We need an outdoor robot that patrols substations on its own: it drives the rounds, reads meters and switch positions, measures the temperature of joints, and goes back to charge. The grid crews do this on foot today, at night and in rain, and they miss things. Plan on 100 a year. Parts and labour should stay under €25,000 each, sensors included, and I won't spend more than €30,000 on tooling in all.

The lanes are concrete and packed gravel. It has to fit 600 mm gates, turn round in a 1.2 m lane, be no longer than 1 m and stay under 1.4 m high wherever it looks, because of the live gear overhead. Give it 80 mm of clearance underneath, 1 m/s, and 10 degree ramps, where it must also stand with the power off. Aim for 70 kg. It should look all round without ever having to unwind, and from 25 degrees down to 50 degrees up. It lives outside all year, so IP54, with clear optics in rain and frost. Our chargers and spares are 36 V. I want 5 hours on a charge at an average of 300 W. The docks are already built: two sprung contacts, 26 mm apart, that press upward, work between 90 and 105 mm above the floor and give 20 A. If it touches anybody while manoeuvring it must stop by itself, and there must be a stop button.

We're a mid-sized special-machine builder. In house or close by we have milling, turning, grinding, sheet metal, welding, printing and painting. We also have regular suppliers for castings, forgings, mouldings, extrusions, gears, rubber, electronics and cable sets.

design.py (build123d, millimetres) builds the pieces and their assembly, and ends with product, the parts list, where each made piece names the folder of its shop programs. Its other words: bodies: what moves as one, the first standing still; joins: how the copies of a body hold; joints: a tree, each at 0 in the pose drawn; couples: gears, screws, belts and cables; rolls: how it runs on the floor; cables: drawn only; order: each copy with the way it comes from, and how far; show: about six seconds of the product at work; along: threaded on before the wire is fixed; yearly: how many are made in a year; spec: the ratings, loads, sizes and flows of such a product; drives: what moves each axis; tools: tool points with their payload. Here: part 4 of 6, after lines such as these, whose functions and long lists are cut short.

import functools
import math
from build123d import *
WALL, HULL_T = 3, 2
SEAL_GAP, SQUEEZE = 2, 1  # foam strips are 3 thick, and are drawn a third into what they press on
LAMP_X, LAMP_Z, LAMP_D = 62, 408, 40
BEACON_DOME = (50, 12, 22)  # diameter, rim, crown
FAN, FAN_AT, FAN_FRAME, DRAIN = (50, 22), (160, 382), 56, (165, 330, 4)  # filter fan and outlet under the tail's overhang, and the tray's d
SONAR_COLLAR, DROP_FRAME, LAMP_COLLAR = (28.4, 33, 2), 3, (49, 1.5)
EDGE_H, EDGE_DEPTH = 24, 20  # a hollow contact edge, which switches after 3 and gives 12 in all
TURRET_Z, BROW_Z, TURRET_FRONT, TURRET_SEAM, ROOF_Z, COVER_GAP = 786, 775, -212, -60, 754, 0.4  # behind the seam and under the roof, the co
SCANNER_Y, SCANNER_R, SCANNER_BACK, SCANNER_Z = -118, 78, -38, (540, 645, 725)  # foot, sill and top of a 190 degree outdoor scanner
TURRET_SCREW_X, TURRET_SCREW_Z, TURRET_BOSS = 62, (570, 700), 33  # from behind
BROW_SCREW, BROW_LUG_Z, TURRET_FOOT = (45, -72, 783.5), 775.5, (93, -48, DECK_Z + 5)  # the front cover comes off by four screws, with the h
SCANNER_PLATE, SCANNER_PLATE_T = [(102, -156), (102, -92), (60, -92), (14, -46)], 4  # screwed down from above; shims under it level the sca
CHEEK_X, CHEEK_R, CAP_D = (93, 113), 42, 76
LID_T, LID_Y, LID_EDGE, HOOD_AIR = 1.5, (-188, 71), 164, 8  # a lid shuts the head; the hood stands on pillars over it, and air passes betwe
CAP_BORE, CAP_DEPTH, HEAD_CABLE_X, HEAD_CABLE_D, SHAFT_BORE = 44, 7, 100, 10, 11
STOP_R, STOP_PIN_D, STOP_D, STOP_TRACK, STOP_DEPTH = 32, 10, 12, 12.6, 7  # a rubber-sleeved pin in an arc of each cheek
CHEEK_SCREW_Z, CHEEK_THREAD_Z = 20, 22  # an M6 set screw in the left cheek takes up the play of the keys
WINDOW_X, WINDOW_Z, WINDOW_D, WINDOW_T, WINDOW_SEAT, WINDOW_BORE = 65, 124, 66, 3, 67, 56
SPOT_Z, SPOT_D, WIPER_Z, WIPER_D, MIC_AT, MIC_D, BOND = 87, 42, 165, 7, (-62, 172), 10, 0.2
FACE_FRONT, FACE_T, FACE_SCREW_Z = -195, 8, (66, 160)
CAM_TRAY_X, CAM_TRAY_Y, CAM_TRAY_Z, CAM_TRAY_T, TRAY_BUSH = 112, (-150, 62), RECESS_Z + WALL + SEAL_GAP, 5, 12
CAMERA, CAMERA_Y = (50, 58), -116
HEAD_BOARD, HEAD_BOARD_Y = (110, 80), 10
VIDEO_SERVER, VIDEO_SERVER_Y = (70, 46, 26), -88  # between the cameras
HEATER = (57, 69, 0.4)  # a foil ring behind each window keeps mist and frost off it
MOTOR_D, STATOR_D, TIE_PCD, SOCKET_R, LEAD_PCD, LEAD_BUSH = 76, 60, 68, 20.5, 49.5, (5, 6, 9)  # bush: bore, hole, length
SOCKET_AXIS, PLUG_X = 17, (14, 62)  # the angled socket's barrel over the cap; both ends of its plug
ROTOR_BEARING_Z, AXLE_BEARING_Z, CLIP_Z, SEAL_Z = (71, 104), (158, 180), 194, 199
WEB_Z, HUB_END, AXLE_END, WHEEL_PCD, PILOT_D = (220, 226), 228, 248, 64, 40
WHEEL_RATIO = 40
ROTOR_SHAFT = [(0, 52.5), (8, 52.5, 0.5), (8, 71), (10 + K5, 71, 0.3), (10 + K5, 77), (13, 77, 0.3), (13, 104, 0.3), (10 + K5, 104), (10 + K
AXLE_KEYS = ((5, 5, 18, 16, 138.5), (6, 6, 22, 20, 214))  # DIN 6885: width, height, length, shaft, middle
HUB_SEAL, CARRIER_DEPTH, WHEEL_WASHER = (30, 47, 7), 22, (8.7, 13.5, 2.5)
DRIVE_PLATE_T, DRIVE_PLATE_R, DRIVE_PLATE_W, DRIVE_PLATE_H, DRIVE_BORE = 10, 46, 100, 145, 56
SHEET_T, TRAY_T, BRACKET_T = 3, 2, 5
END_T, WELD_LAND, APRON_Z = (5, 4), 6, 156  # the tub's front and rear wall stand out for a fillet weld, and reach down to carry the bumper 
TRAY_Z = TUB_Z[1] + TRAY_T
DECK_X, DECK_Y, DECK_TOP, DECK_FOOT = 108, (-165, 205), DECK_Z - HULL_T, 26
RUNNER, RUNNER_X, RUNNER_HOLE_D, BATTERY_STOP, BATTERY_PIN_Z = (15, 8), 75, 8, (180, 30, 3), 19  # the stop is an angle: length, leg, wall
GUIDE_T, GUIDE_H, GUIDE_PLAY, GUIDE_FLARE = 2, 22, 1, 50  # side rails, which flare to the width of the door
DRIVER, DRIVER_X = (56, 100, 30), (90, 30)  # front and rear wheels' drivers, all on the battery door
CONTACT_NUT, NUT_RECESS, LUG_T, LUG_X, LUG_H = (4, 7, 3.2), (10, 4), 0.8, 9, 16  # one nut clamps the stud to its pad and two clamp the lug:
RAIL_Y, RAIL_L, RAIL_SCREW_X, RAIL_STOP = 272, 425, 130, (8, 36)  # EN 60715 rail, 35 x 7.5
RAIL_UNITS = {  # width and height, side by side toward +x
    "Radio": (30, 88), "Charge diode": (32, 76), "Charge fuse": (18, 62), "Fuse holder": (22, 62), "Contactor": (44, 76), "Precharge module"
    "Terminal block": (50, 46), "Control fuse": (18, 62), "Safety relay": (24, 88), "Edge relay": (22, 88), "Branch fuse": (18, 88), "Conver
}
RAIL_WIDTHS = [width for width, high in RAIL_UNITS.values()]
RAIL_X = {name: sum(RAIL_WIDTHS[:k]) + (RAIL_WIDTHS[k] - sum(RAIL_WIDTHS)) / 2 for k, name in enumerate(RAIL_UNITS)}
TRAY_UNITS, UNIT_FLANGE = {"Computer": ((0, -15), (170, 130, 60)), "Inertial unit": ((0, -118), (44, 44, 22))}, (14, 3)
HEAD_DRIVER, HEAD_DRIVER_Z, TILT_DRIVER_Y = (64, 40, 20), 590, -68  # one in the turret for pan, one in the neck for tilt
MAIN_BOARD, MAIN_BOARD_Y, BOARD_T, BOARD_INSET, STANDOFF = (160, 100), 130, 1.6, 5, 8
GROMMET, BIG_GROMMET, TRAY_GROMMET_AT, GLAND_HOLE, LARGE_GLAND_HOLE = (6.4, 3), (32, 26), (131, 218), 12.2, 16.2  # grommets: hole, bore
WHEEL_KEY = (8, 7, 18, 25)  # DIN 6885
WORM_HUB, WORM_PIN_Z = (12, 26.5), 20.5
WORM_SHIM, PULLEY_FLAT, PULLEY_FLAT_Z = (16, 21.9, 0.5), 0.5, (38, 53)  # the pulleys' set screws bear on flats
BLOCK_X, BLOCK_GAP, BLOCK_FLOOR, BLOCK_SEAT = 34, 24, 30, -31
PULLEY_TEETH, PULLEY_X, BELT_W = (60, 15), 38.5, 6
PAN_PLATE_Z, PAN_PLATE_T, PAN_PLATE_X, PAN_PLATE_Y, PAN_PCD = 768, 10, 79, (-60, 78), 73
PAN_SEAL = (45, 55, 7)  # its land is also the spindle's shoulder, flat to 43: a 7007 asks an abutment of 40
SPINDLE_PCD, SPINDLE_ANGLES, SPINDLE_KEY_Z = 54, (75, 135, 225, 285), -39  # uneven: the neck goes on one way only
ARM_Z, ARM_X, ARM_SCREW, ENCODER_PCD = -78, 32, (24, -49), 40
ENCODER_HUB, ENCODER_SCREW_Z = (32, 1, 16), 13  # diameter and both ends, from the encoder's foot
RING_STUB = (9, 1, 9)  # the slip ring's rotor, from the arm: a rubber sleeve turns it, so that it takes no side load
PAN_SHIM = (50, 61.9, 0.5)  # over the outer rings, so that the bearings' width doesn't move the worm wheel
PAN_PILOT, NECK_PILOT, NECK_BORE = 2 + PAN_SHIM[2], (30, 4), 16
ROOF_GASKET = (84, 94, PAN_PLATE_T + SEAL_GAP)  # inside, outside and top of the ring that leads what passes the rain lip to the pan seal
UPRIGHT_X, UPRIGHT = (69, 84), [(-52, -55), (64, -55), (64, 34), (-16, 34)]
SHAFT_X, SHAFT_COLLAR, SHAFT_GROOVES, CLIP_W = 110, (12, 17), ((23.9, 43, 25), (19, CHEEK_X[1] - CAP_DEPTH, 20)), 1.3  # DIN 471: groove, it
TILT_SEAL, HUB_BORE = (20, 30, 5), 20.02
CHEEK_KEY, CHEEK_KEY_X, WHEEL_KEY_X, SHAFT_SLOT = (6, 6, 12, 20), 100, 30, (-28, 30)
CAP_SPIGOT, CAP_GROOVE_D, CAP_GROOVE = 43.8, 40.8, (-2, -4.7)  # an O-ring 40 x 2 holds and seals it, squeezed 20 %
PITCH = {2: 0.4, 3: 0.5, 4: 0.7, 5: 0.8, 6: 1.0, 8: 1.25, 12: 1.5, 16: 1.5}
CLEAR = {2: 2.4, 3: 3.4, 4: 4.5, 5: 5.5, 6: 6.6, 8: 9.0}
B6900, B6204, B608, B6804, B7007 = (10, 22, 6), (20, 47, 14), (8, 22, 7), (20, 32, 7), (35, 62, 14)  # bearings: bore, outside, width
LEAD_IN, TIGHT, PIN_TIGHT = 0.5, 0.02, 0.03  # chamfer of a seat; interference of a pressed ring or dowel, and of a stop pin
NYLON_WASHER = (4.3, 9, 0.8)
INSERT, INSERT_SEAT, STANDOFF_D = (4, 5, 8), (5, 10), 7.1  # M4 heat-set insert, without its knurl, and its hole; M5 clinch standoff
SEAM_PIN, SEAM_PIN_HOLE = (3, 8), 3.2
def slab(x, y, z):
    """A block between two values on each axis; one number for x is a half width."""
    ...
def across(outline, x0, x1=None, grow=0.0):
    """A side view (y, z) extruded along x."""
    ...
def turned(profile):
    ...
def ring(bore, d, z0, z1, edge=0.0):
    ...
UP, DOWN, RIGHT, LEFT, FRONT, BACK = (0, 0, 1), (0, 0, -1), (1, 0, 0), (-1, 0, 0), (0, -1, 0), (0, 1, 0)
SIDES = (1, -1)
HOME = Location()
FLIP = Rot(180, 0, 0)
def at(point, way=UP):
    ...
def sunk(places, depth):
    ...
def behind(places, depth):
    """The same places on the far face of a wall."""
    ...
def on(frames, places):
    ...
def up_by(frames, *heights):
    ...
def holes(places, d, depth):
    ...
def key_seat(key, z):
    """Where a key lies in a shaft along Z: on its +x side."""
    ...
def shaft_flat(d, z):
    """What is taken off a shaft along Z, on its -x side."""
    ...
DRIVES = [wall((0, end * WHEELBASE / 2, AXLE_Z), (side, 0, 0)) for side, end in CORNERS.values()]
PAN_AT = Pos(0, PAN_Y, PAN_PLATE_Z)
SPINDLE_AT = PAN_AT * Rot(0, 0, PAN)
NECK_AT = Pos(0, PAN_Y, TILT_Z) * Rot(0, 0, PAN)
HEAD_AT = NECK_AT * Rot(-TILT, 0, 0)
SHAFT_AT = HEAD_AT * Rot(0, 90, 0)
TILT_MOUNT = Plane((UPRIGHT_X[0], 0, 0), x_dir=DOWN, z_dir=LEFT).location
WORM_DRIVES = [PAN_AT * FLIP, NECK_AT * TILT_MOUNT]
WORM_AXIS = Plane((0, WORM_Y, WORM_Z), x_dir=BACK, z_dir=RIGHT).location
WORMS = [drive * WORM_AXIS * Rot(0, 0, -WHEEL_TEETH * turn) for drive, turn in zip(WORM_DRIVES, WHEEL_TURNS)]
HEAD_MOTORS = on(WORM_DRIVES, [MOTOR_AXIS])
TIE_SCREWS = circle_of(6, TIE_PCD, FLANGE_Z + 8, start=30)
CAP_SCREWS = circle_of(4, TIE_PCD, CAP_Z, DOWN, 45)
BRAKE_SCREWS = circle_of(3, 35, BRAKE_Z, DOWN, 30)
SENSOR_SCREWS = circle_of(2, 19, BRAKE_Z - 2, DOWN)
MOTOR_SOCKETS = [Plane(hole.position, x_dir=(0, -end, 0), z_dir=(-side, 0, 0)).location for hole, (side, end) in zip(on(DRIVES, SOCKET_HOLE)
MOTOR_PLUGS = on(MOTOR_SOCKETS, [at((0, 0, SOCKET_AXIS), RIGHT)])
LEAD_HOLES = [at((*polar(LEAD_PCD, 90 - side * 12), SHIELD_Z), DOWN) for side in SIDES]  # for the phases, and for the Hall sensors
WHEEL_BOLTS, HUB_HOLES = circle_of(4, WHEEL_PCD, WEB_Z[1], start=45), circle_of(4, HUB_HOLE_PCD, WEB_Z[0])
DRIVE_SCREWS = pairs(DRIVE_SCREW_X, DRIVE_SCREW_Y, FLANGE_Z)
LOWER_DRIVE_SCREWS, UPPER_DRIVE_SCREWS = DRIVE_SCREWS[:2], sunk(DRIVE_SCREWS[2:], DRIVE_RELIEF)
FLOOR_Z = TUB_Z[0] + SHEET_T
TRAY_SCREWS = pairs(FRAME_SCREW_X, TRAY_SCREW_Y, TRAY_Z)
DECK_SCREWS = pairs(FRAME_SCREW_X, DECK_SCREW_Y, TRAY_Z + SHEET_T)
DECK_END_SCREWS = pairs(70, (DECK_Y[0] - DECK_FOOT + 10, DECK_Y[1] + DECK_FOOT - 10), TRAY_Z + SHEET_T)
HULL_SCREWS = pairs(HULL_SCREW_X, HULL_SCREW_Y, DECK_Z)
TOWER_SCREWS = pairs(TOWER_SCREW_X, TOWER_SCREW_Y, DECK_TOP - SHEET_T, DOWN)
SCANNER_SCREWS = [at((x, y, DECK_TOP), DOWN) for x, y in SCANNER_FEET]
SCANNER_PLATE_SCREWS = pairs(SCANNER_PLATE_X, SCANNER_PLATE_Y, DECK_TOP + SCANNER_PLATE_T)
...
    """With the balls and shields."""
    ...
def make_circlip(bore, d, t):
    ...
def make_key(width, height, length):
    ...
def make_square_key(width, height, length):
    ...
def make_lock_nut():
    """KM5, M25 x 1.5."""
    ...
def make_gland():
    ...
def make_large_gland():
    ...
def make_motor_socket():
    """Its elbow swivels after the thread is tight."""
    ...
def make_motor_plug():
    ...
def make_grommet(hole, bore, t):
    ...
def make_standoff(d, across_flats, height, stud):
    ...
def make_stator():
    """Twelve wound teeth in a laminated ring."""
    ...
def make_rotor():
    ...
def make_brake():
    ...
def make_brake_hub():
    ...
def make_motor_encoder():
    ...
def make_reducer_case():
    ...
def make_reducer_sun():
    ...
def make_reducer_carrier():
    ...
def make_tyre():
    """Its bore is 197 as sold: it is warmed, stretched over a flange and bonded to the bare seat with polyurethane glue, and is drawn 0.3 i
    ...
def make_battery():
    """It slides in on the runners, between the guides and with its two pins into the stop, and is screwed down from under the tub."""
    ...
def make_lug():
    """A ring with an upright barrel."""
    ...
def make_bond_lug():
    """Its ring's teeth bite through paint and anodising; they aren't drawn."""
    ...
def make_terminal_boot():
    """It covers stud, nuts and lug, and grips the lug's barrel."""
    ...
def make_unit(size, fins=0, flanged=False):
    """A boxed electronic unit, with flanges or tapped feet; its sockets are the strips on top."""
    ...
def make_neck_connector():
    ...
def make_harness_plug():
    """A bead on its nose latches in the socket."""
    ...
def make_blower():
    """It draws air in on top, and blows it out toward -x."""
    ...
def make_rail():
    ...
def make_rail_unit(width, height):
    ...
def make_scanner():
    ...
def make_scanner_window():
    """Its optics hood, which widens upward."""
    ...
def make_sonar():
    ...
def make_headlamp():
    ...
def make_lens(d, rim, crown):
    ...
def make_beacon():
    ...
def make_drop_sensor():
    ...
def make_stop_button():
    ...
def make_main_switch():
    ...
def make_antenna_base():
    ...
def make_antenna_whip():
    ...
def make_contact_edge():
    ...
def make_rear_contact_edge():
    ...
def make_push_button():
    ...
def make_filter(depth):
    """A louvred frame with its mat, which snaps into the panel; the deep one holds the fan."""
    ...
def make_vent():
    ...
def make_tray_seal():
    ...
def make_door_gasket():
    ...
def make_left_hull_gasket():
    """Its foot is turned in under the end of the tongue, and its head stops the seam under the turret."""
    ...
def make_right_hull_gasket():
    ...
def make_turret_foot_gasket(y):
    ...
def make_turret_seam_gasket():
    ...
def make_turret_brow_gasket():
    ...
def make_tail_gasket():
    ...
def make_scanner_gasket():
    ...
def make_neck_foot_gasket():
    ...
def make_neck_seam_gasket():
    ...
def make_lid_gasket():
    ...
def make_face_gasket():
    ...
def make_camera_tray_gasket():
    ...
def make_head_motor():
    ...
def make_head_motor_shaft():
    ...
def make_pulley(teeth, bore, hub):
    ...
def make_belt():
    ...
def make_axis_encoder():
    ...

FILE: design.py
ENCODER_THREAD = [at((0, ENCODER_HUB[0] / 2, ENCODER_SCREW_Z), BACK)]


@functools.cache
def make_encoder_rotor(shaft):
    with BuildPart() as rotor:
        add(ring(shaft + 0.04, *ENCODER_HUB, 0.3))
        holes(ENCODER_THREAD, 3, 8)
    return rotor.part


@functools.cache
def make_slip_ring_rotor():
    d, foot, top = RING_STUB
    return turned([(0, -21), (11.9, -21), (11.9, -2), (d, -2), (d, top, 0.5), (0, top)])


@functools.cache
def make_slip_ring():
    z = ARM_Z - TRAY_T
    with BuildPart() as stator:
        add(turned([(0, z - 46), (22, z - 46, 1), (22, z - 3), (48, z - 3), (48, z), (12.4, z), (12.4, z - 20), (0, z - 20)]))
        holes(SLIP_RING_SCREWS, CLEAR[3], 3)
    return stator.part


@functools.cache
def make_camera(lens_d, body_l):
    """The lens looks along -y."""
    z, front = WINDOW_Z - CAM_TRAY_TOP, FACE_FRONT + FACE_T + 2 - CAMERA_Y
    with BuildPart() as camera:
        add(slab(CAMERA[0] / 2, (-38, body_l - 38), (0, CAMERA[1])))
        fillet(camera.edges().filter_by(Axis.Y), 3)
        add(at((0, front, z), BACK) * turned([(0, 3), (lens_d - 6, 3), (lens_d - 6, 0), (lens_d, 0, 0.5), (lens_d, -38 - front), (0, -38 - front)]))
        holes(CAMERA_HOLES, 4, 8)
    return camera.part


@functools.cache
def make_spot_lamp():
    return turned([(0, -FACE_T - 26), (46, -FACE_T - 26, 1), (46, -FACE_T), (SPOT_D, -FACE_T), (SPOT_D, 0, 0.5), (0, 0)])


@functools.cache
def make_wiper_motor():
    with BuildPart() as motor:
        add(turned([(0, -FACE_T - 52), (25, -FACE_T - 52, 1), (25, -FACE_T), (WIPER_D, -FACE_T), (WIPER_D, -4.5), (4.3, -4.5), (4.3, -16), (0, -16)]))
        holes(sunk(WIPER_SCREWS, FACE_T), 3, 6)
    return motor.part


def wiper_shaft(d, top):
    return ring(0, d, -15, top, 0.3) - shaft_flat(d, (3, top))


@functools.cache
def make_wiper_shaft():
    return wiper_shaft(4, 11)


@functools.cache
def make_wiper():
    """Arm and blade, parked above the zoom camera's window. The blade's lip is drawn 0.5 into the glass that it presses on."""
    with BuildPart() as wiper:
        add([ring(0, 15, 4, 15, 1), ring(0, WIPER_D - 0.4, -1.5, 4)])
        add(slab((0, 100), (-2.5, 2.5), (10, 13)))
        add(across([(-0.5, -0.5), (0.5, -0.5), (1.5, 4), (1.5, 10), (-1.5, 10), (-1.5, 4)], 42, 108))
        add(wiper_shaft(4 - 2 * TIGHT, 12), mode=Mode.SUBTRACT)
    return wiper.part


# ==== Where the small parts sit
HUB_CAP_TOP = AXLE_END + 6
TUB_M5 = behind(TRAY_SCREWS, TRAY_T + SHEET_T) + behind(HANGER_SCREWS, 2 * SHEET_T) + behind(DECK_SCREWS, TRAY_T + 2 * SHEET_T)
TUB_M6 = on(DRIVES, behind(DRIVE_SCREWS, DRIVE_PLATE_T + SHEET_T))
FRONT_M6 = behind(BUMPER_SCREWS, BRACKET_T + END_T[0])
TRAY_M4 = behind(RAIL_SCREWS, 1 + TRAY_T) + behind(UNIT_SCREWS, UNIT_FLANGE[1] + TRAY_T)
FRAME_M4 = behind(TURRET_SCREWS, TURRET_BOSS + SHEET_T) + behind(HEAD_DRIVER_SCREWS, UNIT_FLANGE[1] + SHEET_T)
SHELL_INSERTS = sunk(NOSE_SCREWS + TAIL_SCREWS, TRAY_T)
SEAM_PINS = {"Bonnet": NOSE_PINS[:2] + NOSE_PINS[4:6], "Front panel": NOSE_PINS[2:4] + NOSE_PINS[6:], "Left shoulder tip": TIP_PINS[:2], "Right shoulder tip": TIP_PINS[2:],
             "Left tail": TAIL_PINS, "Left bumper": BUMPER_PINS, "Turret left": TURRET_PINS, "Head housing": on([HEAD_AT], HEAD_PINS)}  # by the cover that they are first bonded in
PINNED = [cover for cover, places in SEAM_PINS.items() for place in places]

HEAD_INSERTS = on([HEAD_AT], LID_INSERTS + sunk(HOUSING_SCREWS, CAM_TRAY_T))
BONDS, BOLTED_BONDS = [*on([HEAD_AT], [*CAM_TRAY_BONDS, FACE_BOND]), NECK_AT * NECK_BOND], [HEAD_AT * LID_BOND, TRAY_BOND]
BOND_BOLTS = behind(BOLTED_BONDS[:1], LID_T) + behind(BOLTED_BONDS[1:], TRAY_T)
MAIN_POSTS = on([MAIN_BOARD_AT], board_holes(MAIN_BOARD, -STANDOFF))
HEAD_POSTS = on([HEAD_AT * HEAD_BOARD_AT], board_holes(HEAD_BOARD, -STANDOFF))
RAIL_AT = Pos(0, RAIL_Y, TRAY_Z)
RAIL_ENDS = [RAIL_AT * Pos(side * (sum(RAIL_WIDTHS) + RAIL_STOP[0]) / 2, 0, 0) for side in SIDES]
RAIL_PLACES = {name: RAIL_AT * Pos(x, 0, 0) for name, x in RAIL_X.items()}
WORM_BEARINGS = up_by(WORMS, BLOCK_SEAT, BLOCK_X - WORM_SHIM[2] - B608[2])
WORM_WHEELS = [SPINDLE_AT * FLIP, HEAD_AT * TILT_MOUNT]
PAN_BEARINGS = up_by([PAN_AT], -26, -26 + B7007[2])
NECK_BEARINGS = on([NECK_AT], TILT_BEARINGS)
SHAFT_ENDS = [SHAFT_AT, SHAFT_AT * FLIP]
ENCODERS = [PAN_AT * Pos(0, 0, ARM_Z), NECK_AT * TILT_ENCODER_AT]
ENCODER_ROTORS = [ENCODERS[0] * Rot(0, 0, 90), HEAD_AT * Plane((-UPRIGHT_X[0], 0, 0), x_dir=BACK, z_dir=RIGHT).location]
ENCODER_SCREWS = [rotor * at((0, shaft / 2 + 4, ENCODER_SCREW_Z), BACK) for rotor, shaft in zip(ENCODER_ROTORS, (20, 25))]
WORM_PULLEY, MOTOR_PULLEY = (PULLEY_TEETH[0], 8, 18), (PULLEY_TEETH[1], 5, 14)  # teeth, bore, hub
SET_SCREWS = [frame * at((PULLEY_FLAT - pulley[1] / 2 - 4, 0, PULLEY_X + 2.8), LEFT) for pulley, frames in ((WORM_PULLEY, WORMS), (MOTOR_PULLEY, HEAD_MOTORS)) for frame in frames]

if __name__ == "__main__":
    assembly = Compound(children=[
        # ---- Shell
        make_bonnet(),  # Bonnet-1
        make_front_panel(),  # Front panel-1
        shoulder_lie(1).inverse() * make_left_shoulder(),  # Left shoulder-1
        shoulder_lie(-1).inverse() * make_right_shoulder(),  # Right shoulder-1
        make_left_shoulder_tip(),  # Left shoulder tip-1
        make_right_shoulder_tip(),  # Right shoulder tip-1
        make_hull(),  # Hull-1
        *[place * make_skirt_rail() for place in SKIRT_RAILS],  # Skirt rail
        *[place * make_clinch_nut(4) for place in SKIRT_NUTS],  # Skirt nut
        *[place * make_button_screw(4, 8) for place in SKIRT_SCREWS],  # Skirt screw
        make_left_tail(),  # Left tail-1
        make_right_tail(),  # Right tail-1
        make_left_hull_gasket(),  # Left hull gasket-1
        make_right_hull_gasket(),  # Right hull gasket-1
        *[place * make_button_screw(5, 8) for place in HULL_SCREWS],  # Hull screw
        *[place * make_insert() for place in SHELL_INSERTS],  # Shell insert
        *[place * make_button_screw(4, 10) for place in NOSE_SCREWS],  # Nose screw
        make_tail_gasket(),  # Tail gasket-1
        *[place * make_ring(*NYLON_WASHER) for place in TAIL_SCREWS],  # Tail washer
        *[place * make_button_screw(4, 10) for place in up_by(TAIL_SCREWS, NYLON_WASHER[2])],  # Tail screw
        *[place * make_ring(0, *SEAM_PIN, 0.3) for places in SEAM_PINS.values() for place in sunk(places, SEAM_PIN[1] / 2)],  # Seam pin
        FANS[0] * make_filter(FAN[1]),  # Filter fan-1
        FANS[1] * make_filter(7),  # Outlet filter-1
        *[place * make_grommet(*GROMMET, WALL) for place in NOSE_GROMMETS],  # Nose grommet
        *[place * make_sonar() for place in [*SONARS, TURRET_SONAR, *REAR_SONARS]],  # Ultrasonic sensor
        *[place * make_headlamp() for place in HEADLAMPS],  # Headlamp
        *[place * make_lens(38, 2, 5) for place in up_by(HEADLAMPS, 2)],  # Headlamp lens
        *[place * make_ring(LAMP_D + 0.2, *LAMP_COLLAR) for place in HEADLAMPS],  # Headlamp gasket
        BEACON_AT * make_beacon(),  # Beacon-1
        BEACON_AT * Pos(0, 0, 7) * make_lens(*BEACON_DOME),  # Beacon dome-1
        *[place * make_drop_sensor() for place in DROP_SENSORS + REAR_DROPS],  # Drop sensor
        REAR_EDGE_AT * make_rear_contact_edge(),  # Rear contact edge-1
        BUTTONS[0] * make_main_switch(),  # Main switch-1
        BUTTONS[1] * make_stop_button(),  # Emergency stop button-1
        BUTTONS[2] * make_push_button(),  # Reset button-1
        BUTTONS[3] * make_main_switch(),  # Brake release switch-1
        *[place * make_antenna_base() for place in ANTENNAS],  # Antenna base
        *[place * KNUCKLE * make_antenna_whip() for place in ANTENNAS],  # Antenna whip
        *[place * make_nut(16, 19, 3) for place in behind(ANTENNAS, HULL_T)],  # Antenna nut
        *[place * make_nut(22, 27, 7) for place in behind([BEACON_AT, *BUTTONS], WALL)],  # Panel nut
        *[place * make_nut(LAMP_D, 46, 8) for place in behind(HEADLAMPS, WALL)],  # Headlamp nut
        # ---- Turret
        make_turret_front(),  # Turret front-1
        make_turret_left(),  # Turret left-1
        make_turret_right(),  # Turret right-1
        make_turret_roof(),  # Turret roof-1
        make_turret_foot_gasket((-300, TURRET_SEAM - SQUEEZE)),  # Turret front gasket-1
        make_turret_foot_gasket((TURRET_SEAM + COVER_GAP, 300)),  # Turret rear gasket-1
        make_turret_seam_gasket(),  # Turret seam gasket-1
        make_scanner_gasket(),  # Scanner gasket-1
        PAN_AT * Pos(0, 0, PAN_PLATE_T - SQUEEZE) * make_ring(*ROOF_GASKET[:2], SEAL_GAP + SQUEEZE),  # Roof gasket-1
        BADGE_AT * make_turret_badge(),  # Turret badge-1
        *[place * make_cap_screw(4, 40) for place in TURRET_SCREWS],  # Turret screw
        *[place * make_countersunk_screw(4, 16) for place in on([PAN_AT], ROOF_HOLES)],  # Roof screw
        make_turret_brow_gasket(),  # Turret brow gasket-1
        *[place * make_insert() for place in sunk(BROW_SCREWS, BROW_SCREW[2] - BROW_LUG_Z)],  # Roof insert
        *[place * make_countersunk_screw(4, 16) for place in BROW_SCREWS],  # Brow screw
        *[place * make_button_screw(5, 12) for place in TURRET_FOOT_SCREWS],  # Turret foot screw
        # ---- Bumper and charging contacts
        make_left_bumper(),  # Left bumper-1
        make_right_bumper(),  # Right bumper-1
        make_bumper_bracket(),  # Bumper bracket-1
        make_contact_edge(),  # Contact edge-1
        *[place * make_cap_screw(6, 16) for place in BUMPER_SCREWS],  # Bracket screw
        *[place * make_insert() for place in sunk(BUMPER_COVER_SCREWS, BRACKET_T)],  # Bumper insert
        *[place * make_button_screw(4, 12) for place in BUMPER_COVER_SCREWS],  # Bumper screw
        make_charge_hanger(),  # Charge hanger-1
        make_charge_block(),  # Charge block-1
        *[Pos(place.position) * make_charge_contact() for place in CONTACT_STUDS],  # Charge contact
        *[place * make_countersunk_screw(4, 50) for place in CONTACT_STUDS],  # Contact stud
        *[place * make_nut(*CONTACT_NUT) for place in PAD_NUTS + BLOCK_NUTS + up_by(LUGS, LUG_T + 0.5)],  # Contact nut
        *[place * make_lug() for place in LUGS],  # Charge lug
        *[place * make_ring(4.3, 9, 0.5) for place in up_by(LUGS, LUG_T)],  # Lug washer
        *[place * make_terminal_boot() for place in LUGS],  # Terminal boot
        *[place * make_button_screw(5, 16) for place in CHARGE_SCREWS],  # Charge block screw
        *[place * make_button_screw(5, 10) for place in HANGER_SCREWS],  # Hanger screw
        # ---- Tub
        make_tub(),  # Tub-1
        make_tub_front(),  # Tub front-1
        make_tub_rear(),  # Tub rear-1
        *[Pos(side * RUNNER_X, 0, 0) * make_battery_runner() for side in SIDES],  # Battery runner
        *[Pos(0, 0, FLOOR_Z + GUIDE_H / 2) * Rot(0, turn, 0) * make_battery_guide() for turn in (0, 180)],  # Battery guide
        BATTERY_STOP_AT * make_battery_stop(),  # Battery stop-1
        *[place * make_clinch_nut(5) for place in TUB_M5],  # Tub nut M5
        *[place * make_clinch_nut(6) for place in TUB_M6],  # Tub nut M6
        *[place * make_clinch_nut(6) for place in FRONT_M6],  # Front nut
        *[place * make_gland() for place in FLOOR_GLANDS],  # Floor gland
        *[place * make_nut(12, 15, 2.8) for place in behind(FLOOR_GLANDS, SHEET_T)],  # Gland nut
        *[place * make_large_gland() for place in MOTOR_GLANDS],  # Motor gland
        *[place * make_nut(16, 19, 2.8) for place in behind(MOTOR_GLANDS, SHEET_T)],  # Motor gland nut
        EDGE_GLAND * make_gland(),  # Front gland-1
        TUB_VENT_AT * make_vent(),  # Tub vent-1
        *[place * make_ring(5, STANDOFF_D, END_T[1] + SEAL_GAP) for place in DOOR_STANDOFFS],  # Door standoff
        make_battery_door(),  # Battery door-1
        DOOR_AT * make_door_gasket(),  # Door gasket-1
        *[place * make_button_screw(5, 10) for place in DOOR_SCREWS],  # Door screw
        *[place * make_unit(DRIVER) for place in DRIVERS],  # Wheel driver
        *[place * make_button_screw(4, 8) for place in DRIVER_SCREWS],  # Driver screw
        make_battery(),  # Battery-1
        *[place * make_ring(6.7, 11, 1) for place in BATTERY_SCREWS],  # Battery washer
        *[place * make_cap_screw(6, 20) for place in up_by(BATTERY_SCREWS, 1)],  # Battery screw
        # ---- Wheel drives
        *[drive * make_motor_housing() for drive in DRIVES],  # Motor housing
        *[drive * make_stator() for drive in DRIVES],  # Wheel stator
        *[drive * make_rotor() for drive in DRIVES],  # Wheel rotor
        *[drive * make_rotor_shaft() for drive in DRIVES],  # Rotor shaft
        *[place * inner_ring(*B6900) for place in up_by(DRIVES, *ROTOR_BEARING_Z)],  # Rotor bearing inner
        *[place * outer_ring(*B6900) for place in up_by(DRIVES, *ROTOR_BEARING_Z)],  # Rotor bearing outer
        *[place * make_ring(17, 21.8, 0.5) for place in up_by(DRIVES, ROTOR_BEARING_Z[0] - 0.5)],  # Wave washer
        *[drive * make_end_shield() for drive in DRIVES],  # End shield
        *[place * make_bush(*LEAD_BUSH) for place in on(DRIVES, LEAD_HOLES)],  # Lead bush
        *[drive * make_brake() for drive in DRIVES],  # Brake
        *[drive * make_brake_hub() for drive in DRIVES],  # Brake hub
        *[place * make_cap_screw(3, 20) for place in on(DRIVES, BRAKE_SCREWS)],  # Brake screw
        *[place * make_ring(0, 6, 3, 0.15) for place in up_by(DRIVES, ROTOR_SHAFT[0][1] - 3)],  # Encoder magnet
        *[drive * make_motor_encoder() for drive in DRIVES],  # Motor encoder
        *[place * make_cap_screw(2, 6) for place in on(DRIVES, SENSOR_SCREWS)],  # Motor encoder screw
        *[drive * make_motor_cap() for drive in DRIVES],  # Motor cap
        *[place * make_cap_screw(3, 35) for place in on(DRIVES, sunk(CAP_SCREWS, 3.5))],  # Motor cap screw
        *[place * make_motor_socket() for place in MOTOR_SOCKETS],  # Motor socket
        *[place * make_motor_plug() for place in MOTOR_PLUGS],  # Motor plug
        *[drive * make_reducer_case() for drive in DRIVES],  # Reducer case
        *[drive * make_reducer_sun() for drive in DRIVES],  # Reducer sun
        *[drive * make_reducer_carrier() for drive in DRIVES],  # Reducer carrier
        *[drive * make_drive_plate() for drive in DRIVES],  # Drive plate
        *[drive * make_bearing_housing() for drive in DRIVES],  # Bearing housing
        *[place * make_cap_screw(4, 65) for place in on(DRIVES, TIE_SCREWS)],  # Tie screw
        *[place * make_cap_screw(6, 12) for place in on(DRIVES, sunk(LOWER_DRIVE_SCREWS, 6.5))],  # Drive screw
        *[place * make_countersunk_screw(6, 16) for place in on(DRIVES, UPPER_DRIVE_SCREWS)],  # Upper drive screw
        *[drive * make_axle() for drive in DRIVES],  # Axle
        *[drive * key_seat(AXLE_KEYS[0], AXLE_KEYS[0][4]) * make_key(*AXLE_KEYS[0][:3]) for drive in DRIVES],  # Carrier key
        *[drive * key_seat(AXLE_KEYS[1], AXLE_KEYS[1][4]) * make_key(*AXLE_KEYS[1][:3]) for drive in DRIVES],  # Hub key
        *[place * inner_ring(*B6204) for place in up_by(DRIVES, *AXLE_BEARING_Z)],  # Axle bearing inner
        *[place * outer_ring(*B6204) for place in up_by(DRIVES, *AXLE_BEARING_Z)],  # Axle bearing outer
        *[place * make_circlip(41, 49.5, 1.75) for place in up_by(DRIVES, CLIP_Z)],  # Bore circlip
        *[place * make_shaft_seal(*HUB_SEAL) for place in up_by(DRIVES, SEAL_Z)],  # Hub seal
        *[drive * make_hub() for drive in DRIVES],  # Hub
        *[place * make_ring(13, 35, 5) for place in up_by(DRIVES, HUB_END)],  # Axle washer
        *[place * make_nut(12, 18, 10.8, 3.6) for place in up_by(DRIVES, HUB_END + 5)],  # Axle nut
        # ---- Wheels
        *[drive * make_rim() for drive in DRIVES],  # Rim
        *[drive * make_tyre() for drive in DRIVES],  # Tyre
        *[place * make_ring(*WHEEL_WASHER) for place in on(DRIVES, WHEEL_BOLTS)],  # Wheel washer
        *[place * make_cap_screw(8, 20) for place in on(DRIVES, up_by(WHEEL_BOLTS, WHEEL_WASHER[2]))],  # Wheel bolt
        *[drive * make_hub_cap() for drive in DRIVES],  # Hub cap
        *[place * make_countersunk_screw(4, 16) for place in up_by(DRIVES, HUB_CAP_TOP)],  # Hub cap screw
        *[place * make_hub_badge() for place in up_by(DRIVES, HUB_CAP_TOP)],  # Hub badge
        # ---- Tray
        make_tray(),  # Tray-1
        *[place * make_button_screw(5, 8) for place in TRAY_SCREWS],  # Tray screw
        make_tray_seal(),  # Tray seal-1
        *[place * make_clinch_nut(5) for place in behind(DECK_END_SCREWS, SHEET_T + TRAY_T)],  # Tray nut M5
        *[place * make_clinch_nut(4) for place in TRAY_M4],  # Tray nut M4
        *[place * make_grommet(*BIG_GROMMET, TRAY_T) for place in TRAY_GROMMETS],  # Tray grommet
        UNITS_AT["Computer"] * make_unit(TRAY_UNITS["Computer"][1], 14, True),  # Computer-1
        UNITS_AT["Inertial unit"] * make_unit(TRAY_UNITS["Inertial unit"][1], 0, True),  # Inertial unit-1
        *[place * make_button_screw(4, 8) for place in UNIT_SCREWS],  # Unit screw
        RAIL_AT * make_rail(),  # Mounting rail-1
        *[place * make_button_screw(4, 8) for place in RAIL_SCREWS],  # Rail screw
        RAIL_PLACES["Radio"] * make_rail_unit(*RAIL_UNITS["Radio"]),  # Radio-1
        RAIL_PLACES["Fuse holder"] * make_rail_unit(*RAIL_UNITS["Fuse holder"]),  # Fuse holder-1
        RAIL_PLACES["Contactor"] * make_rail_unit(*RAIL_UNITS["Contactor"]),  # Contactor-1
        RAIL_PLACES["Terminal block"] * make_rail_unit(*RAIL_UNITS["Terminal block"]),  # Terminal block-1
        RAIL_PLACES["Control fuse"] * make_rail_unit(*RAIL_UNITS["Control fuse"]),  # Control fuse-1
        RAIL_PLACES["Safety relay"] * make_rail_unit(*RAIL_UNITS["Safety relay"]),  # Safety relay-1
        RAIL_PLACES["Converter"] * make_rail_unit(*RAIL_UNITS["Converter"]),  # Converter-1
        RAIL_PLACES["Network switch"] * make_rail_unit(*RAIL_UNITS["Network switch"]),  # Network switch-1
        RAIL_PLACES["Charge diode"] * make_rail_unit(*RAIL_UNITS["Charge diode"]),  # Charge diode-1
        RAIL_PLACES["Charge fuse"] * make_rail_unit(*RAIL_UNITS["Charge fuse"]),  # Charge fuse-1
        RAIL_PLACES["Precharge module"] * make_rail_unit(*RAIL_UNITS["Precharge module"]),  # Precharge module-1
        RAIL_PLACES["Precharge relay"] * make_rail_unit(*RAIL_UNITS["Precharge relay"]),  # Precharge relay-1
        RAIL_PLACES["Branch fuse"] * make_rail_unit(*RAIL_UNITS["Branch fuse"]),  # Branch fuse-1
        RAIL_PLACES["Edge relay"] * make_rail_unit(*RAIL_UNITS["Edge relay"]),  # Edge relay-1
        *[place * make_rail_unit(*RAIL_STOP) for place in RAIL_ENDS],  # Rail stop
        MAIN_BOARD_AT * make_main_board(),  # Main board-1
        *[place * make_standoff(3, 5.5, STANDOFF, 5) for place in MAIN_POSTS + HEAD_POSTS],  # Board pillar
        *[place * make_nut(3, 5.5, 2.4) for place in behind(MAIN_POSTS, TRAY_T)],  # Pillar nut
        *[place * make_button_screw(3, 6) for place in up_by(MAIN_POSTS + HEAD_POSTS, STANDOFF + BOARD_T)],  # Board screw
        # ---- Deck, scanner and turret frame
        make_deck(),  # Deck-1
        *[place * make_button_screw(5, 12) for place in DECK_SCREWS],  # Deck screw
        *[place * make_button_screw(5, 8) for place in DECK_END_SCREWS],  # Deck end screw
        *[place * make_clinch_nut(5) for place in DECK_M5],  # Deck nut
        make_scanner(),  # Laser scanner-1
        make_scanner_window(),  # Scanner window-1
        make_scanner_plate(),  # Scanner plate-1
        *[place * make_button_screw(5, 12) for place in SCANNER_PLATE_SCREWS],  # Scanner plate screw
        *[place * make_ring(6.4, 14, SCANNER_Z[0] - DECK_TOP - SCANNER_PLATE_T) for place in behind(SCANNER_SCREWS, SCANNER_PLATE_T)],  # Scanner spacer
        *[place * make_cap_screw(6, 25) for place in SCANNER_SCREWS],  # Scanner screw
        make_turret_frame(),  # Turret frame-1
        *[place * make_cap_screw(6, 12) for place in TOWER_SCREWS],  # Frame screw
        *[place * make_clinch_nut(6) for place in behind(TOWER_SCREWS, 2 * SHEET_T)],  # Frame nut M6
        *[place * make_clinch_nut(5) for place in behind(on([PAN_AT], PAN_PLATE_SCREWS), PAN_PLATE_T + SHEET_T)],  # Frame nut M5
        *[place * make_clinch_nut(4) for place in FRAME_M4],  # Frame nut M4
        *[place * make_unit(HEAD_DRIVER, 0, True) for place in (HEAD_DRIVER_AT, NECK_AT * TILT_DRIVER_AT)],  # Head driver
        *[place * make_button_screw(4, 8) for place in HEAD_DRIVER_SCREWS + on([NECK_AT], TILT_DRIVER_SCREWS)],  # Head driver screw
        # ---- Worm drives: pan, then tilt
        *[drive * make_worm_block() for drive in WORM_DRIVES],  # Worm block
        *[place * make_worm() for place in WORMS],  # Worm
        *[place * make_worm_shaft() for place in WORMS],  # Worm shaft
        *[place * make_ring(0, 3, WORM_HUB[0], 0.3) for place in on(WORMS, behind(WORM_PIN, 0))],  # Worm pin
        *[place * inner_ring(*B608) for place in WORM_BEARINGS],  # Worm bearing inner
        *[place * outer_ring(*B608) for place in WORM_BEARINGS],  # Worm bearing outer
        *[drive * WORM_AXIS * Pos(0, 0, BLOCK_X - WORM_SHIM[2]) * make_ring(*WORM_SHIM) for drive in WORM_DRIVES],  # Worm shim
        *[drive * make_motor_plate() for drive in WORM_DRIVES],  # Motor plate
        *[place * make_countersunk_screw(3, 8) for place in on(WORM_DRIVES, MOTOR_PLATE_SCREWS)],  # Motor plate screw
        *[place * make_head_motor() for place in HEAD_MOTORS],  # Head motor
        *[place * make_head_motor_shaft() for place in HEAD_MOTORS],  # Head motor shaft
        *[place * make_button_screw(3, 8) for place in on(HEAD_MOTORS, HEAD_MOTOR_SCREWS)],  # Head motor screw
        *[place * make_pulley(*WORM_PULLEY) for place in WORMS],  # Worm pulley
        *[place * make_pulley(*MOTOR_PULLEY) for place in HEAD_MOTORS],  # Motor pulley
        *[place * make_set_screw(3, 4) for place in SET_SCREWS],  # Pulley set screw
        *[drive * WORM_AXIS * make_belt() for drive in WORM_DRIVES],  # Belt
        *[place * make_worm_wheel() for place in WORM_WHEELS],  # Worm wheel

        *[place * make_set_screw(5, 6) for place in on(WORM_WHEELS, WHEEL_SCREW)],  # Worm wheel set screw
        *[place * make_key(*WHEEL_KEY[:3]) for place in (SPINDLE_AT * key_seat(WHEEL_KEY, SPINDLE_KEY_Z), SHAFT_AT * key_seat(WHEEL_KEY, WHEEL_KEY_X))],  # Worm wheel key
        *[place * make_cap_screw(5, 16) for place in on(WORM_DRIVES, BLOCK_SCREWS)],  # Worm block screw
        *[place * make_pull_dowel() for place in on(WORM_DRIVES, sunk(BLOCK_DOWELS, 7))],  # Worm block dowel
        *[place * make_axis_encoder() for place in ENCODERS],  # Axis encoder
        *[place * make_set_screw(3, 4) for place in ENCODER_SCREWS],  # Encoder set screw
        # ---- Pan
        PAN_AT * make_pan_plate(),  # Pan plate-1
        *[place * make_button_screw(5, 16) for place in on([PAN_AT], PAN_PLATE_SCREWS)],  # Pan plate screw
        PAN_AT * make_pan_housing(),  # Pan housing-1
        *[place * make_button_screw(5, 20) for place in on([PAN_AT], PAN_HOUSING_SCREWS)],  # Pan housing screw
        SPINDLE_AT * make_pan_spindle(),  # Pan spindle-1
        *[place * inner_ring(*B7007) for place in PAN_BEARINGS],  # Pan bearing inner
        *[place * outer_ring(*B7007) for place in PAN_BEARINGS],  # Pan bearing outer
        PAN_AT * Pos(0, 0, PAN_PILOT - PAN_SHIM[2]) * make_ring(*PAN_SHIM),  # Pan shim-1
        PAN_AT * Pos(0, 0, 3) * make_shaft_seal(*PAN_SEAL),  # Pan seal-1
        SPINDLE_AT * Pos(0, 0, -59) * make_lock_nut(),  # Spindle lock nut-1
        ENCODER_ROTORS[0] * make_encoder_rotor(20),  # Pan encoder rotor-1
        PAN_AT * make_slip_ring_arm(),  # Slip ring arm-1
        *[place * make_button_screw(4, 16) for place in on([PAN_AT], ARM_SCREWS)],  # Arm screw
        *[place * make_clinch_nut(4) for place in behind(on([PAN_AT], ARM_SCREWS), PAN_PLATE_T + TRAY_T)],  # Arm nut
        PAN_AT * make_slip_ring(),  # Slip ring-1
        ENCODERS[0] * make_slip_ring_rotor(),  # Slip ring rotor-1
        ENCODERS[0] * Pos(0, 0, RING_STUB[1]) * make_ring(8.6, 12.4, RING_STUB[2] - RING_STUB[1]),  # Slip ring sleeve-1
        *[place * make_cap_screw(3, 12) for place in on([PAN_AT], SLIP_RING_SCREWS)],  # Slip ring screw
        # ---- Neck
        NECK_AT * make_neck_plate(),  # Neck plate-1
        *[place * make_cap_screw(6, 16) for place in on([NECK_AT], sunk(NECK_BOLTS, 6.5))],  # Neck bolt
        NECK_AT * make_left_upright(),  # Left upright-1
        NECK_AT * make_right_upright(),  # Right upright-1
        *[place * make_cap_screw(5, 20) for place in on([NECK_AT], sunk(UPRIGHT_SCREWS, 6))],  # Upright screw
        *[place * make_ring(0, 4, 16, 0.4) for place in on([NECK_AT], sunk(UPRIGHT_DOWELS, 8))],  # Upright dowel
        *[place * inner_ring(*B6804) for place in NECK_BEARINGS],  # Tilt bearing inner
        *[place * outer_ring(*B6804) for place in NECK_BEARINGS],  # Tilt bearing outer
        *[place * make_shaft_seal(*TILT_SEAL) for place in up_by(NECK_BEARINGS, 10)],  # Tilt seal
        *[place * make_ring(0, STOP_PIN_D, 30, 0.8) for place in on([NECK_AT], sunk(STOP_PINS, 15))],  # Stop pin
        *[place * make_ring(STOP_PIN_D - 0.5, STOP_D, 15) for place in on([NECK_AT], STOP_PINS)],  # Stop buffer
        *[place * make_cap_screw(3, 16) for place in on([NECK_AT], sunk(TILT_ENCODER_SCREWS, 5))],  # Tilt encoder screw
        NECK_AT * make_neck_front(),  # Neck front-1
        NECK_AT * make_neck_rear(),  # Neck rear-1
        NECK_AT * make_neck_foot_gasket(),  # Neck foot gasket-1
        NECK_AT * make_neck_seam_gasket(),  # Neck seam gasket-1
        *[place * make_ring(*NYLON_WASHER) for place in on([NECK_AT], NECK_SCREWS)],  # Neck cover washer
        *[place * make_button_screw(4, 12) for place in on([NECK_AT], up_by(NECK_SCREWS, NYLON_WASHER[2]))],  # Neck cover screw
        NECK_AT * CONNECTOR_AT * make_neck_connector(),  # Neck connector-1
        *[place * make_button_screw(3, 8) for place in on([NECK_AT * CONNECTOR_AT], CONNECTOR_EARS)],  # Connector screw
        NECK_AT * CONNECTOR_AT * HARNESS_SOCKET * make_harness_plug(),  # Harness plug-1
        # ---- Head
        SHAFT_AT * make_tilt_shaft(),  # Tilt shaft-1
        ENCODER_ROTORS[1] * make_encoder_rotor(25),  # Tilt encoder rotor-1
        SHAFT_AT * Pos(0, 0, SHAFT_GROOVES[0][1]) * make_circlip(23.9, 30, 1.2),  # Worm wheel circlip-1
        *[SHAFT_AT * key_seat(CHEEK_KEY, side * CHEEK_KEY_X) * make_square_key(*CHEEK_KEY[:3]) for side in SIDES],  # Cheek key
        *[place * make_circlip(19, 23.4, 1.2) for place in up_by(SHAFT_ENDS, CHEEK_X[1] - CAP_DEPTH)],  # Cheek circlip
        HEAD_AT * make_left_cheek(),  # Left cheek-1
        HEAD_AT * make_right_cheek(),  # Right cheek-1
        HEAD_AT * Pos(CHEEK_KEY_X, 0, CHEEK_SCREW_Z) * make_set_screw(6, 10),  # Cheek set screw-1
        *[place * make_tilt_cap() for place in on([HEAD_AT], TILT_CAPS)],  # Tilt cap
        *[place * make_o_ring(40, 2) for place in up_by(on([HEAD_AT], TILT_CAPS), sum(CAP_GROOVE) / 2)],  # Tilt cap O-ring
        HEAD_AT * make_head_housing(),  # Head housing-1
        HEAD_AT * make_head_tail(),  # Head tail-1
        HEAD_AT * make_hood(),  # Hood-1
        HEAD_AT * make_head_lid(),  # Head lid-1
        HEAD_AT * make_lid_gasket(),  # Lid gasket-1
        *[place * make_standoff(4, 7, HOOD_AIR, 8) for place in on([HEAD_AT], HOOD_PILLARS)],  # Hood pillar
        *[place * make_insert() for place in HEAD_INSERTS],  # Head insert
        *[place * make_ring(*NYLON_WASHER) for place in on([HEAD_AT], HOOD_SCREWS)],  # Hood washer
        *[place * make_button_screw(4, 8) for place in on([HEAD_AT], up_by(HOOD_SCREWS, NYLON_WASHER[2]))],  # Hood screw
        HEAD_AT * HEAD_VENT_AT * make_vent(),  # Head vent-1
        HEAD_AT * behind([HEAD_VENT_AT], WALL)[0] * make_nut(12, 15, 2.8),  # Vent nut-1
        HEAD_AT * make_camera_tray_gasket(),  # Camera tray gasket-1
        HEAD_AT * make_camera_tray(),  # Camera tray-1
        HEAD_AT * HEAD_CABLE_WAY[0] * make_bush(HEAD_CABLE_D, TRAY_BUSH, CAM_TRAY_T),  # Tray bush-1
        *[place * make_cap_screw(5, 16) for place in on([HEAD_AT], TONGUE_SCREWS)],  # Camera tray screw
        *[place * make_button_screw(4, 12) for place in on([HEAD_AT], HOUSING_SCREWS)],  # Housing screw
        HEAD_AT * CAMERAS[0] * make_camera(48, 72),  # Zoom camera-1
        HEAD_AT * CAMERAS[1] * make_camera(48, 64),  # Thermal camera-1
        *[place * make_countersunk_screw(4, 12) for place in on([HEAD_AT], CAMERA_SCREWS)],  # Camera screw
        HEAD_AT * VIDEO_SERVER_AT * make_unit(VIDEO_SERVER, 0, True),  # Video server-1
        *[place * make_button_screw(4, 8) for place in on([HEAD_AT], VIDEO_SERVER_SCREWS)],  # Video server screw
        *[place * make_heat_sink() for place in on([HEAD_AT], SINKS)],  # Heat sink
        *[place * make_cap_screw(3, 8) for place in on([HEAD_AT], on(SINKS, SINK_HOLES))],  # Heat sink screw
        HEAD_AT * HEAD_BOARD_AT * make_head_board(),  # Head board-1
        HEAD_AT * BLOWER_AT * make_blower(),  # Blower-1
        *[place * make_cap_screw(3, 14) for place in on([HEAD_AT], BLOWER_SCREWS)],  # Blower screw
        HEAD_AT * make_face_plate(),  # Face plate-1
        HEAD_AT * make_face_gasket(),  # Face gasket-1
        *[place * make_countersunk_screw(3, 10) for place in on([HEAD_AT], FACE_SCREWS)],  # Face screw
        HEAD_AT * WINDOWS_AT[0] * Pos(0, 0, -WINDOW_T) * make_ring(0, WINDOW_D, WINDOW_T),  # Glass window-1
        HEAD_AT * WINDOWS_AT[1] * Pos(0, 0, -WINDOW_T) * make_ring(0, WINDOW_D, WINDOW_T),  # Germanium window-1
        *[place * make_ring(*HEATER) for place in on([HEAD_AT], HEATERS)],  # Window heater
        HEAD_AT * SPOT_AT * make_spot_lamp(),  # Spot lamp-1
        HEAD_AT * MIC_PLACE * Pos(0, 0, -14) * make_ring(0, MIC_D, 14, 0.5),  # Microphone-1
        HEAD_AT * WIPER_AT * make_wiper_motor(),  # Wiper motor-1
        HEAD_AT * WIPER_AT * make_wiper_shaft(),  # Wiper motor shaft-1
        HEAD_AT * WIPER_AT * Pos(0, 0, -3) * make_o_ring(4, 2),  # Wiper O-ring-1
        *[place * make_countersunk_screw(3, 12) for place in on([HEAD_AT * WIPER_AT], WIPER_SCREWS)],  # Wiper motor screw
        HEAD_AT * WIPER_AT * make_wiper(),  # Wiper-1
        # ---- Bonding
        *[place * make_bond_lug() for place in BONDS + BOLTED_BONDS],  # Bond lug
        *[place * make_button_screw(3, 5) for place in up_by(BONDS, LUG_T)],  # Bond screw
        *[place * make_button_screw(3, 8) for place in BOND_BOLTS],  # Bond bolt
        *[place * make_nut(3, 5.5, 2.4) for place in up_by(BOLTED_BONDS, LUG_T)],  # Bond nut
    ])


# ==== Parts list
BLUE, BLACK, ANODISED = "#2a9ad6 paint", "#17181a paint", "#1c1d20 anodised aluminium"
BAR_AL, SHEET_AL, STAINLESS = "aluminium 6061-T6", "aluminium 5052-H32", "stainless steel 303"
MADE = [  # material, finish, pieces
    ("ASA", BLUE, "Bonnet, Front panel, Left shoulder, Right shoulder, Left shoulder tip, Right shoulder tip, Left tail, Right tail, Left bumper, Right bumper"),
    ("ASA", BLUE, "Turret front, Turret roof, Turret left, Turret right, Neck front, Neck rear, Head housing, Head tail"),
    ("ASA", "black plastic", "Hub cap"),
    (SHEET_AL, BLUE, "Hull, Hood"),
    (SHEET_AL, BLACK, "Tub, Tub front, Tub rear, Battery guide, Battery door, Tray, Bumper bracket, Charge hanger"),
    ("aluminium 6063-T6", BLACK, "Battery runner, Battery stop"),
    (SHEET_AL, "aluminium", "Deck, Scanner plate, Turret frame, Slip ring arm, Camera tray"),
    (BAR_AL, ANODISED, "Drive plate, Motor housing, End shield, Motor cap, Bearing housing, Hub, Face plate"),
    (BAR_AL, "aluminium", "Pan plate, Pan housing, Worm block, Left upright, Right upright"),
    (BAR_AL, BLUE, "Neck plate, Left cheek, Right cheek"),
    ("aluminium 6063-T6", ANODISED, "Heat sink"),
    ("aluminium A356", BLACK, "Rim"),
    ("alloy steel 42CrMo4", "zinc steel", "Axle"),
    ("alloy steel 42CrMo4", "blackened steel", "Rotor shaft, Worm shaft"),
    (STAINLESS, "stainless steel", "Pan spindle, Tilt shaft"),
    ("stainless steel 304", "stainless steel", "Motor plate"),
    ("copper", "nickel", "Charge contact"),
    ("acetal (POM)", "#d9d6c8 plastic", "Charge block"),
    ("acetal (POM)", "black plastic", "Tilt cap"),
    ("acrylic", "#cfd8cc plastic", "Turret badge, Hub badge"),
    ("FR4", "green plastic", "Main board, Head board"),
    (SHEET_AL, "aluminium", "Head lid, Skirt rail"),
]
STANDARD = {  # screws go in with medium thread lock, and those through an outer wall with thread sealant; neither is listed
    "ISO4762 M2x6": "Motor encoder screw", "ISO4762 M3x8": "Heat sink screw", "ISO4762 M3x12": "Slip ring screw", "ISO4762 M3x14": "Blower screw", "ISO4762 M3x16": "Tilt encoder screw",
    "ISO4762 M3x20": "Brake screw", "ISO4762 M3x35": "Motor cap screw", "ISO4762 M4x40": "Turret screw", "ISO4762 M4x65": "Tie screw",
    "ISO4762 M5x16": "Worm block screw, Camera tray screw", "ISO4762 M5x20": "Upright screw", "ISO4762 M6x12": "Drive screw, Frame screw",
    "ISO4762 M6x16": "Neck bolt, Bracket screw", "ISO4762 M6x20": "Battery screw", "ISO4762 M6x25": "Scanner screw", "ISO4762 M8x20": "Wheel bolt",
    "ISO7380 M3x5": "Bond screw", "ISO7380 M3x6": "Board screw", "ISO7380 M3x8": "Head motor screw, Connector screw, Bond bolt",
    "ISO7380 M4x8": "Driver screw, Unit screw, Rail screw, Head driver screw, Video server screw, Hood screw, Skirt screw",
    "ISO7380 M4x10": "Nose screw, Tail screw", "ISO7380 M4x12": "Neck cover screw, Bumper screw, Housing screw", "ISO7380 M4x16": "Arm screw",
    "ISO7380 M5x8": "Hull screw, Tray screw, Deck end screw", "ISO7380 M5x10": "Hanger screw, Door screw", "ISO7380 M5x12": "Deck screw, Scanner plate screw, Turret foot screw", "ISO7380 M5x16": "Pan plate screw, Charge block screw",
    "ISO7380 M5x20": "Pan housing screw", "ISO10642 M3x8": "Motor plate screw", "ISO10642 M3x10": "Face screw", "ISO10642 M3x12": "Wiper motor screw",
    "ISO10642 M4x16": "Roof screw, Brow screw, Hub cap screw", "ISO10642 M4x12": "Camera screw", "ISO10642 M6x16": "Upper drive screw", "ISO4026 M3x4": "Pulley set screw, Encoder set screw",
    "ISO4026 M5x6": "Worm wheel set screw", "ISO4026 M6x10": "Cheek set screw", "ORING 40x2": "Tilt cap O-ring", "ORING 4x2": "Wiper O-ring", "NYLON M4": "Hood washer, Neck cover washer, Tail washer",
    "INSERT M4x8": "Shell insert, Bumper insert, Roof insert, Head insert", "ISO2338 3x8": "Seam pin", "STANDOFF M5x6": "Door standoff",
    "ISO4032 M3": "Pillar nut, Bond nut", "DIN137 M4": "Lug washer", "ISO10511 M12x1.5": "Axle nut", "ISO2338 4x16": "Upright dowel", "ISO2338 3x12": "Worm pin", "ISO2338 10x30": "Stop pin",
    "CLINCH M4": "Tray nut M4, Frame nut M4, Arm nut, Skirt nut", "CLINCH M5": "Tub nut M5, Tray nut M5, Deck nut, Frame nut M5", "CLINCH M6": "Tub nut M6, Front nut, Frame nut M6",
    "BEARING 6900": "Rotor bearing inner, Rotor bearing outer", "BEARING 6204": "Axle bearing inner, Axle bearing outer",
    "BEARING 608": "Worm bearing inner, Worm bearing outer", "BEARING 6804": "Tilt bearing inner, Tilt bearing outer", "MAGNET 6x3": "Encoder magnet",
    "GLAND M12": "Floor gland, Front gland", "GLAND M16": "Motor gland",  # glands, vents, buttons and antennas come with a sealing washer, which isn't drawn
}
SCREW_FINISH = {"ISO4762": {"finish": "zinc flake steel"}, "ISO7380": {"finish": "stainless steel"}, "ISO10642": {"finish": "stainless steel"}}


def xyz(place):
    return [round(v, 3) for v in (place.position if isinstance(place, Location) else Vector(place))]


def way_of(place, way=UP):
    """A direction of a frame, in the robot's axes."""
    return [round(v, 6) + 0.0 for v in (place * Pos(way)).position - place.position]


def threads(places, d, depth, male=False, pitch=None):
    return [{"male": male, "d": d, "pitch": pitch or PITCH[d], "from": xyz(a), "to": xyz(b)} for a, b in zip(places, sunk(places, depth))]


def bought(what, material, finish, grams=None, tapped=None, **more):
    return {"bought": what, "material": material, "finish": finish, **({"grams": grams} if grams else {}), **({"threads": tapped} if tapped else {}), **more}


def boxed(what, grams, size):
    return bought(what, BAR_AL, "dark grey paint", grams, threads(feet(size), 4, 8))


def panel_thread(d, length, pitch=1.5):
    return threads([HOME], d, length, True, pitch)


def nut_thread(d, height, pitch=1.5):
    return threads([FLIP], d, height, False, pitch)


STEEL, NBR, PLASTIC = ("steel C45", "steel"), ("rubber NBR", "black rubber"), ("PC", "black plastic")
REDUCER = f"planetary gearbox {WHEEL_RATIO}:1, size 76, 40 N m, hollow keyed output"
BRAKE, WHEEL_MOTOR = "spring-applied brake 24 V 6 W, 0.6 N m", "frameless brushless motor 60 x 23, 36 V 200 W, 0.64 N m at 3000 rpm, with Hall sensors"
HEAD_MOTOR_NAME, AXIS_ENCODER = "brushless servo motor 42 mm, 24 V 52 W, 0.125 N m at 4000 rpm, with Hall sensors", "absolute hollow-shaft encoder on its own ball races, 17 bit, 5 V"
SLIP_RING, WIPER_MOTOR = "capsule slip ring 22 mm, 24 ways 2 A with Ethernet", "DC gear motor 25 mm, 12 V 3 W, with encoder, park switch and suppression capacitors"
SCANNER, ANTENNA = "outdoor laser scanner 190 degrees, 80 m, 24 V 22 W", "glass-fibre whip antenna 5.8 GHz on an N-type knuckle"
LAMP, BEACON = "LED headlamp 24 V 3 W, M40", "LED beacon 24 V 1 W, M22"
CONTACT_EDGE = f"hollow safety contact edge {EDGE_H} x {EDGE_DEPTH} with 8k2 end resistor"
BOUGHT = {
    "Wheel stator": bought(WHEEL_MOTOR, "electrical steel M270-35A", "copper", 310),
    "Wheel rotor": bought(WHEEL_MOTOR, *STEEL, 115),
    "Brake": bought(BRAKE, *STEEL, 105, threads(sunk(SENSOR_SCREWS, 2), 2, 5)),
    "Brake hub": bought(BRAKE, *STEEL, 15),
    "Motor encoder": bought("magnetic on-axis encoder, 4096 counts, 5 V", *PLASTIC, 4),
    "Reducer case": bought(REDUCER, STEEL[0], BLACK, 620),
    "Reducer sun": bought(REDUCER, *STEEL, 15),
    "Reducer carrier": bought(REDUCER, *STEEL, 170),
    "Wave washer": bought("bearing preload wave washer 17 x 22", "spring steel", "steel"),  # 1.5 high when free; drawn flat as it sits
    "Axle washer": bought("heavy washer DIN 6340, 13 x 35 x 5", "steel C45", "zinc steel"),
    "Wheel washer": bought("wedge-locking washer pair M8, 8.7 x 13.5 x 2.5", "steel C45", "zinc flake steel"),
    "Worm shim": bought("shim ring DIN 988, 16 x 22 x 0.5", *STEEL),  # 0.3 to 0.7, chosen to take up the worm's end play
    "Pan shim": bought("shim ring DIN 988, 50 x 62 x 0.5", *STEEL),  # 0.5 to 1.2, chosen up to 0.1 thicker than its room, so that the housing's screws clamp the outer rings
    "Worm": bought("hardened and ground worm, module 1.25, one start, right hand, bore 8", "case-hardening steel 16MnCr5", "steel"),
    "Worm wheel": bought("throated worm wheel CuSn12, module 1.25, 60 teeth, right hand, bore 25 with keyway", "phosphor bronze", "bronze", tapped=threads(sunk(WHEEL_SCREW, 0.5), 5, 5.2)),
    "Worm block dowel": bought("pull dowel DIN 7979, 4 x 16", *STEEL),
    "Lead bush": bought("flanged nylon bush 5 x 6 x 9", "PA6", "white plastic"),
    "Tray bush": bought("flanged nylon bush 10 x 12 x 5", "PA6", "white plastic"),
    "Carrier key": bought("parallel key DIN 6885 A 5 x 5 x 18", *STEEL),
    "Hub key": bought("parallel key DIN 6885 A 6 x 6 x 22", *STEEL),
    "Worm wheel key": bought("parallel key DIN 6885 A 8 x 7 x 18", *STEEL),
    "Cheek key": bought("parallel key DIN 6885 B 6 x 6 x 12", *STEEL),
    "Bore circlip": bought("circlip DIN 472 47 x 1.75", "spring steel", "blackened steel", flexible=True),
    "Worm wheel circlip": bought("circlip DIN 471 25 x 1.2", "spring steel", "blackened steel", flexible=True),
    "Cheek circlip": bought("circlip DIN 471 20 x 1.2", "spring steel", "blackened steel", flexible=True),
    "Hub seal": bought("radial shaft seal 30 x 47 x 7", *NBR),
    "Pan seal": bought("radial shaft seal 45 x 55 x 7", *NBR),
    "Tilt seal": bought("radial shaft seal 20 x 30 x 5", *NBR),
    "Pan bearing inner": bought("angular contact ball bearing 7007, 35 x 62 x 14", "bearing steel 100Cr6", "steel", 50),
    "Pan bearing outer": bought("angular contact ball bearing 7007, 35 x 62 x 14", "bearing steel 100Cr6", "steel", 100),
    "Spindle lock nut": bought("self-locking shaft nut KM5, M25 x 1.5", *STEEL, tapped=nut_thread(25, 7)),
    "Tyre": bought("flat-free cellular rubber tyre 300 x 80 for a rim of 203, ETRTO 80-203", "rubber NR", "black rubber", 1500),
    "Motor socket": bought("angled hybrid socket M17, 3 + PE for 14 A and 14 signal ways, M16 x 1.5 stem, IP67", "zinc", "nickel", 45,
                           panel_thread(16, 7) + threads([at((PLUG_X[0] + 12, 0, SOCKET_AXIS), RIGHT)], 17, 12, True, 1)),
    "Motor plug": bought("keyed hybrid plug M17, 3 + PE for 14 A and 14 signal ways, IP67", "zinc", "nickel", 50, threads([at((0, 0, PLUG_X[0]), DOWN)], 17, 12, pitch=1)),
    "Motor gland nut": bought("gland lock nut M16 x 1.5", "brass C360", "nickel", tapped=nut_thread(16, 2.8)),
    "Nose grommet": bought("grommet 3 x 6.4 for a 3 mm panel", "rubber EPDM", "black rubber"),
    "Gland nut": bought("gland lock nut M12 x 1.5", "brass C360", "nickel", tapped=nut_thread(12, 2.8)),
    "Vent nut": bought("gland lock nut M12 x 1.5", "brass C360", "nickel", tapped=nut_thread(12, 2.8)),
    **{name: bought("pressure equalising vent M12 x 1.5, IP67", "PA6", "black plastic", 4, panel_thread(12, 8)) for name in ("Tub vent", "Head vent")},
    "Tray grommet": bought("grommet 26 x 32 for a 2 mm panel", "rubber EPDM", "black rubber"),
    "Tray seal": bought("EPDM foam edge seal 11 x 6, cut from the roll", "foam", "black rubber"),
    **{f"{name} gasket": bought("self-adhesive EPDM foam strip 3 thick, cut from the roll", "foam", "black rubber")
       for name in ("Door", "Left hull", "Right hull", "Tail", "Turret front", "Turret rear", "Turret seam", "Turret brow", "Roof", "Scanner", "Neck foot", "Neck seam", "Lid", "Face", "Camera tray")},
    "Stop buffer": bought("rubber sleeve 9.5 x 12 x 15", "rubber EPDM", "black rubber"),
    "Contact edge": bought(f"{CONTACT_EDGE}, 490 long", "rubber EPDM", "black rubber", 170),  # both are drawn solid
    "Rear contact edge": bought(f"{CONTACT_EDGE}, 440 long", "rubber EPDM", "black rubber", 155),
    "Battery": bought("LiFePO4 battery 36 V 50 Ah, boxed, with handle, strap, protection board and thermistor", SHEET_AL, "dark grey paint", 17000, threads(BATTERY_FEET, 6, 12)),
    "Battery washer": bought("bonded sealing washer M6, 6.7 x 11 x 1", "stainless steel 304", "stainless steel"),
    "Contact stud": bought("brass countersunk screw M4 x 50", "brass C360", "nickel", tapped=threads([Pos(0, 0, -2.5)], 4, 47.5, True)),
    "Contact nut": bought("brass hexagon nut M4", "brass C360", "nickel", tapped=nut_thread(4, CONTACT_NUT[2], PITCH[4])),
    "Charge lug": bought("angled ring lug M4 for 4 mm2", "copper", "nickel"),
    "Terminal boot": bought("terminal boot for an M4 stud", "rubber EPDM", "black rubber"),
    "Wheel driver": boxed("brushless servo driver 24-60 V 15 A, CAN, with safe torque off, safe direction inputs, and a brake output with its own 24 V supply and release input", 260, DRIVER),
    "Head driver": bought("brushless servo driver 24 V 5 A, 10 A peak, CAN, with safe torque off", BAR_AL, "dark grey paint", 75),
    "Neck connector": bought("flanged feed-through socket, micro circular, 12 keyed ways, 3 A", "PA6 V0", "light grey plastic", 6),
    "Harness plug": bought("latching micro circular plug 7 x 12, 12 keyed ways, 3 A", "PA6 V0", "black plastic", 1),
    "Bond lug": bought("toothed ring lug M3 for 1 mm2", "phosphor bronze", "nickel"),
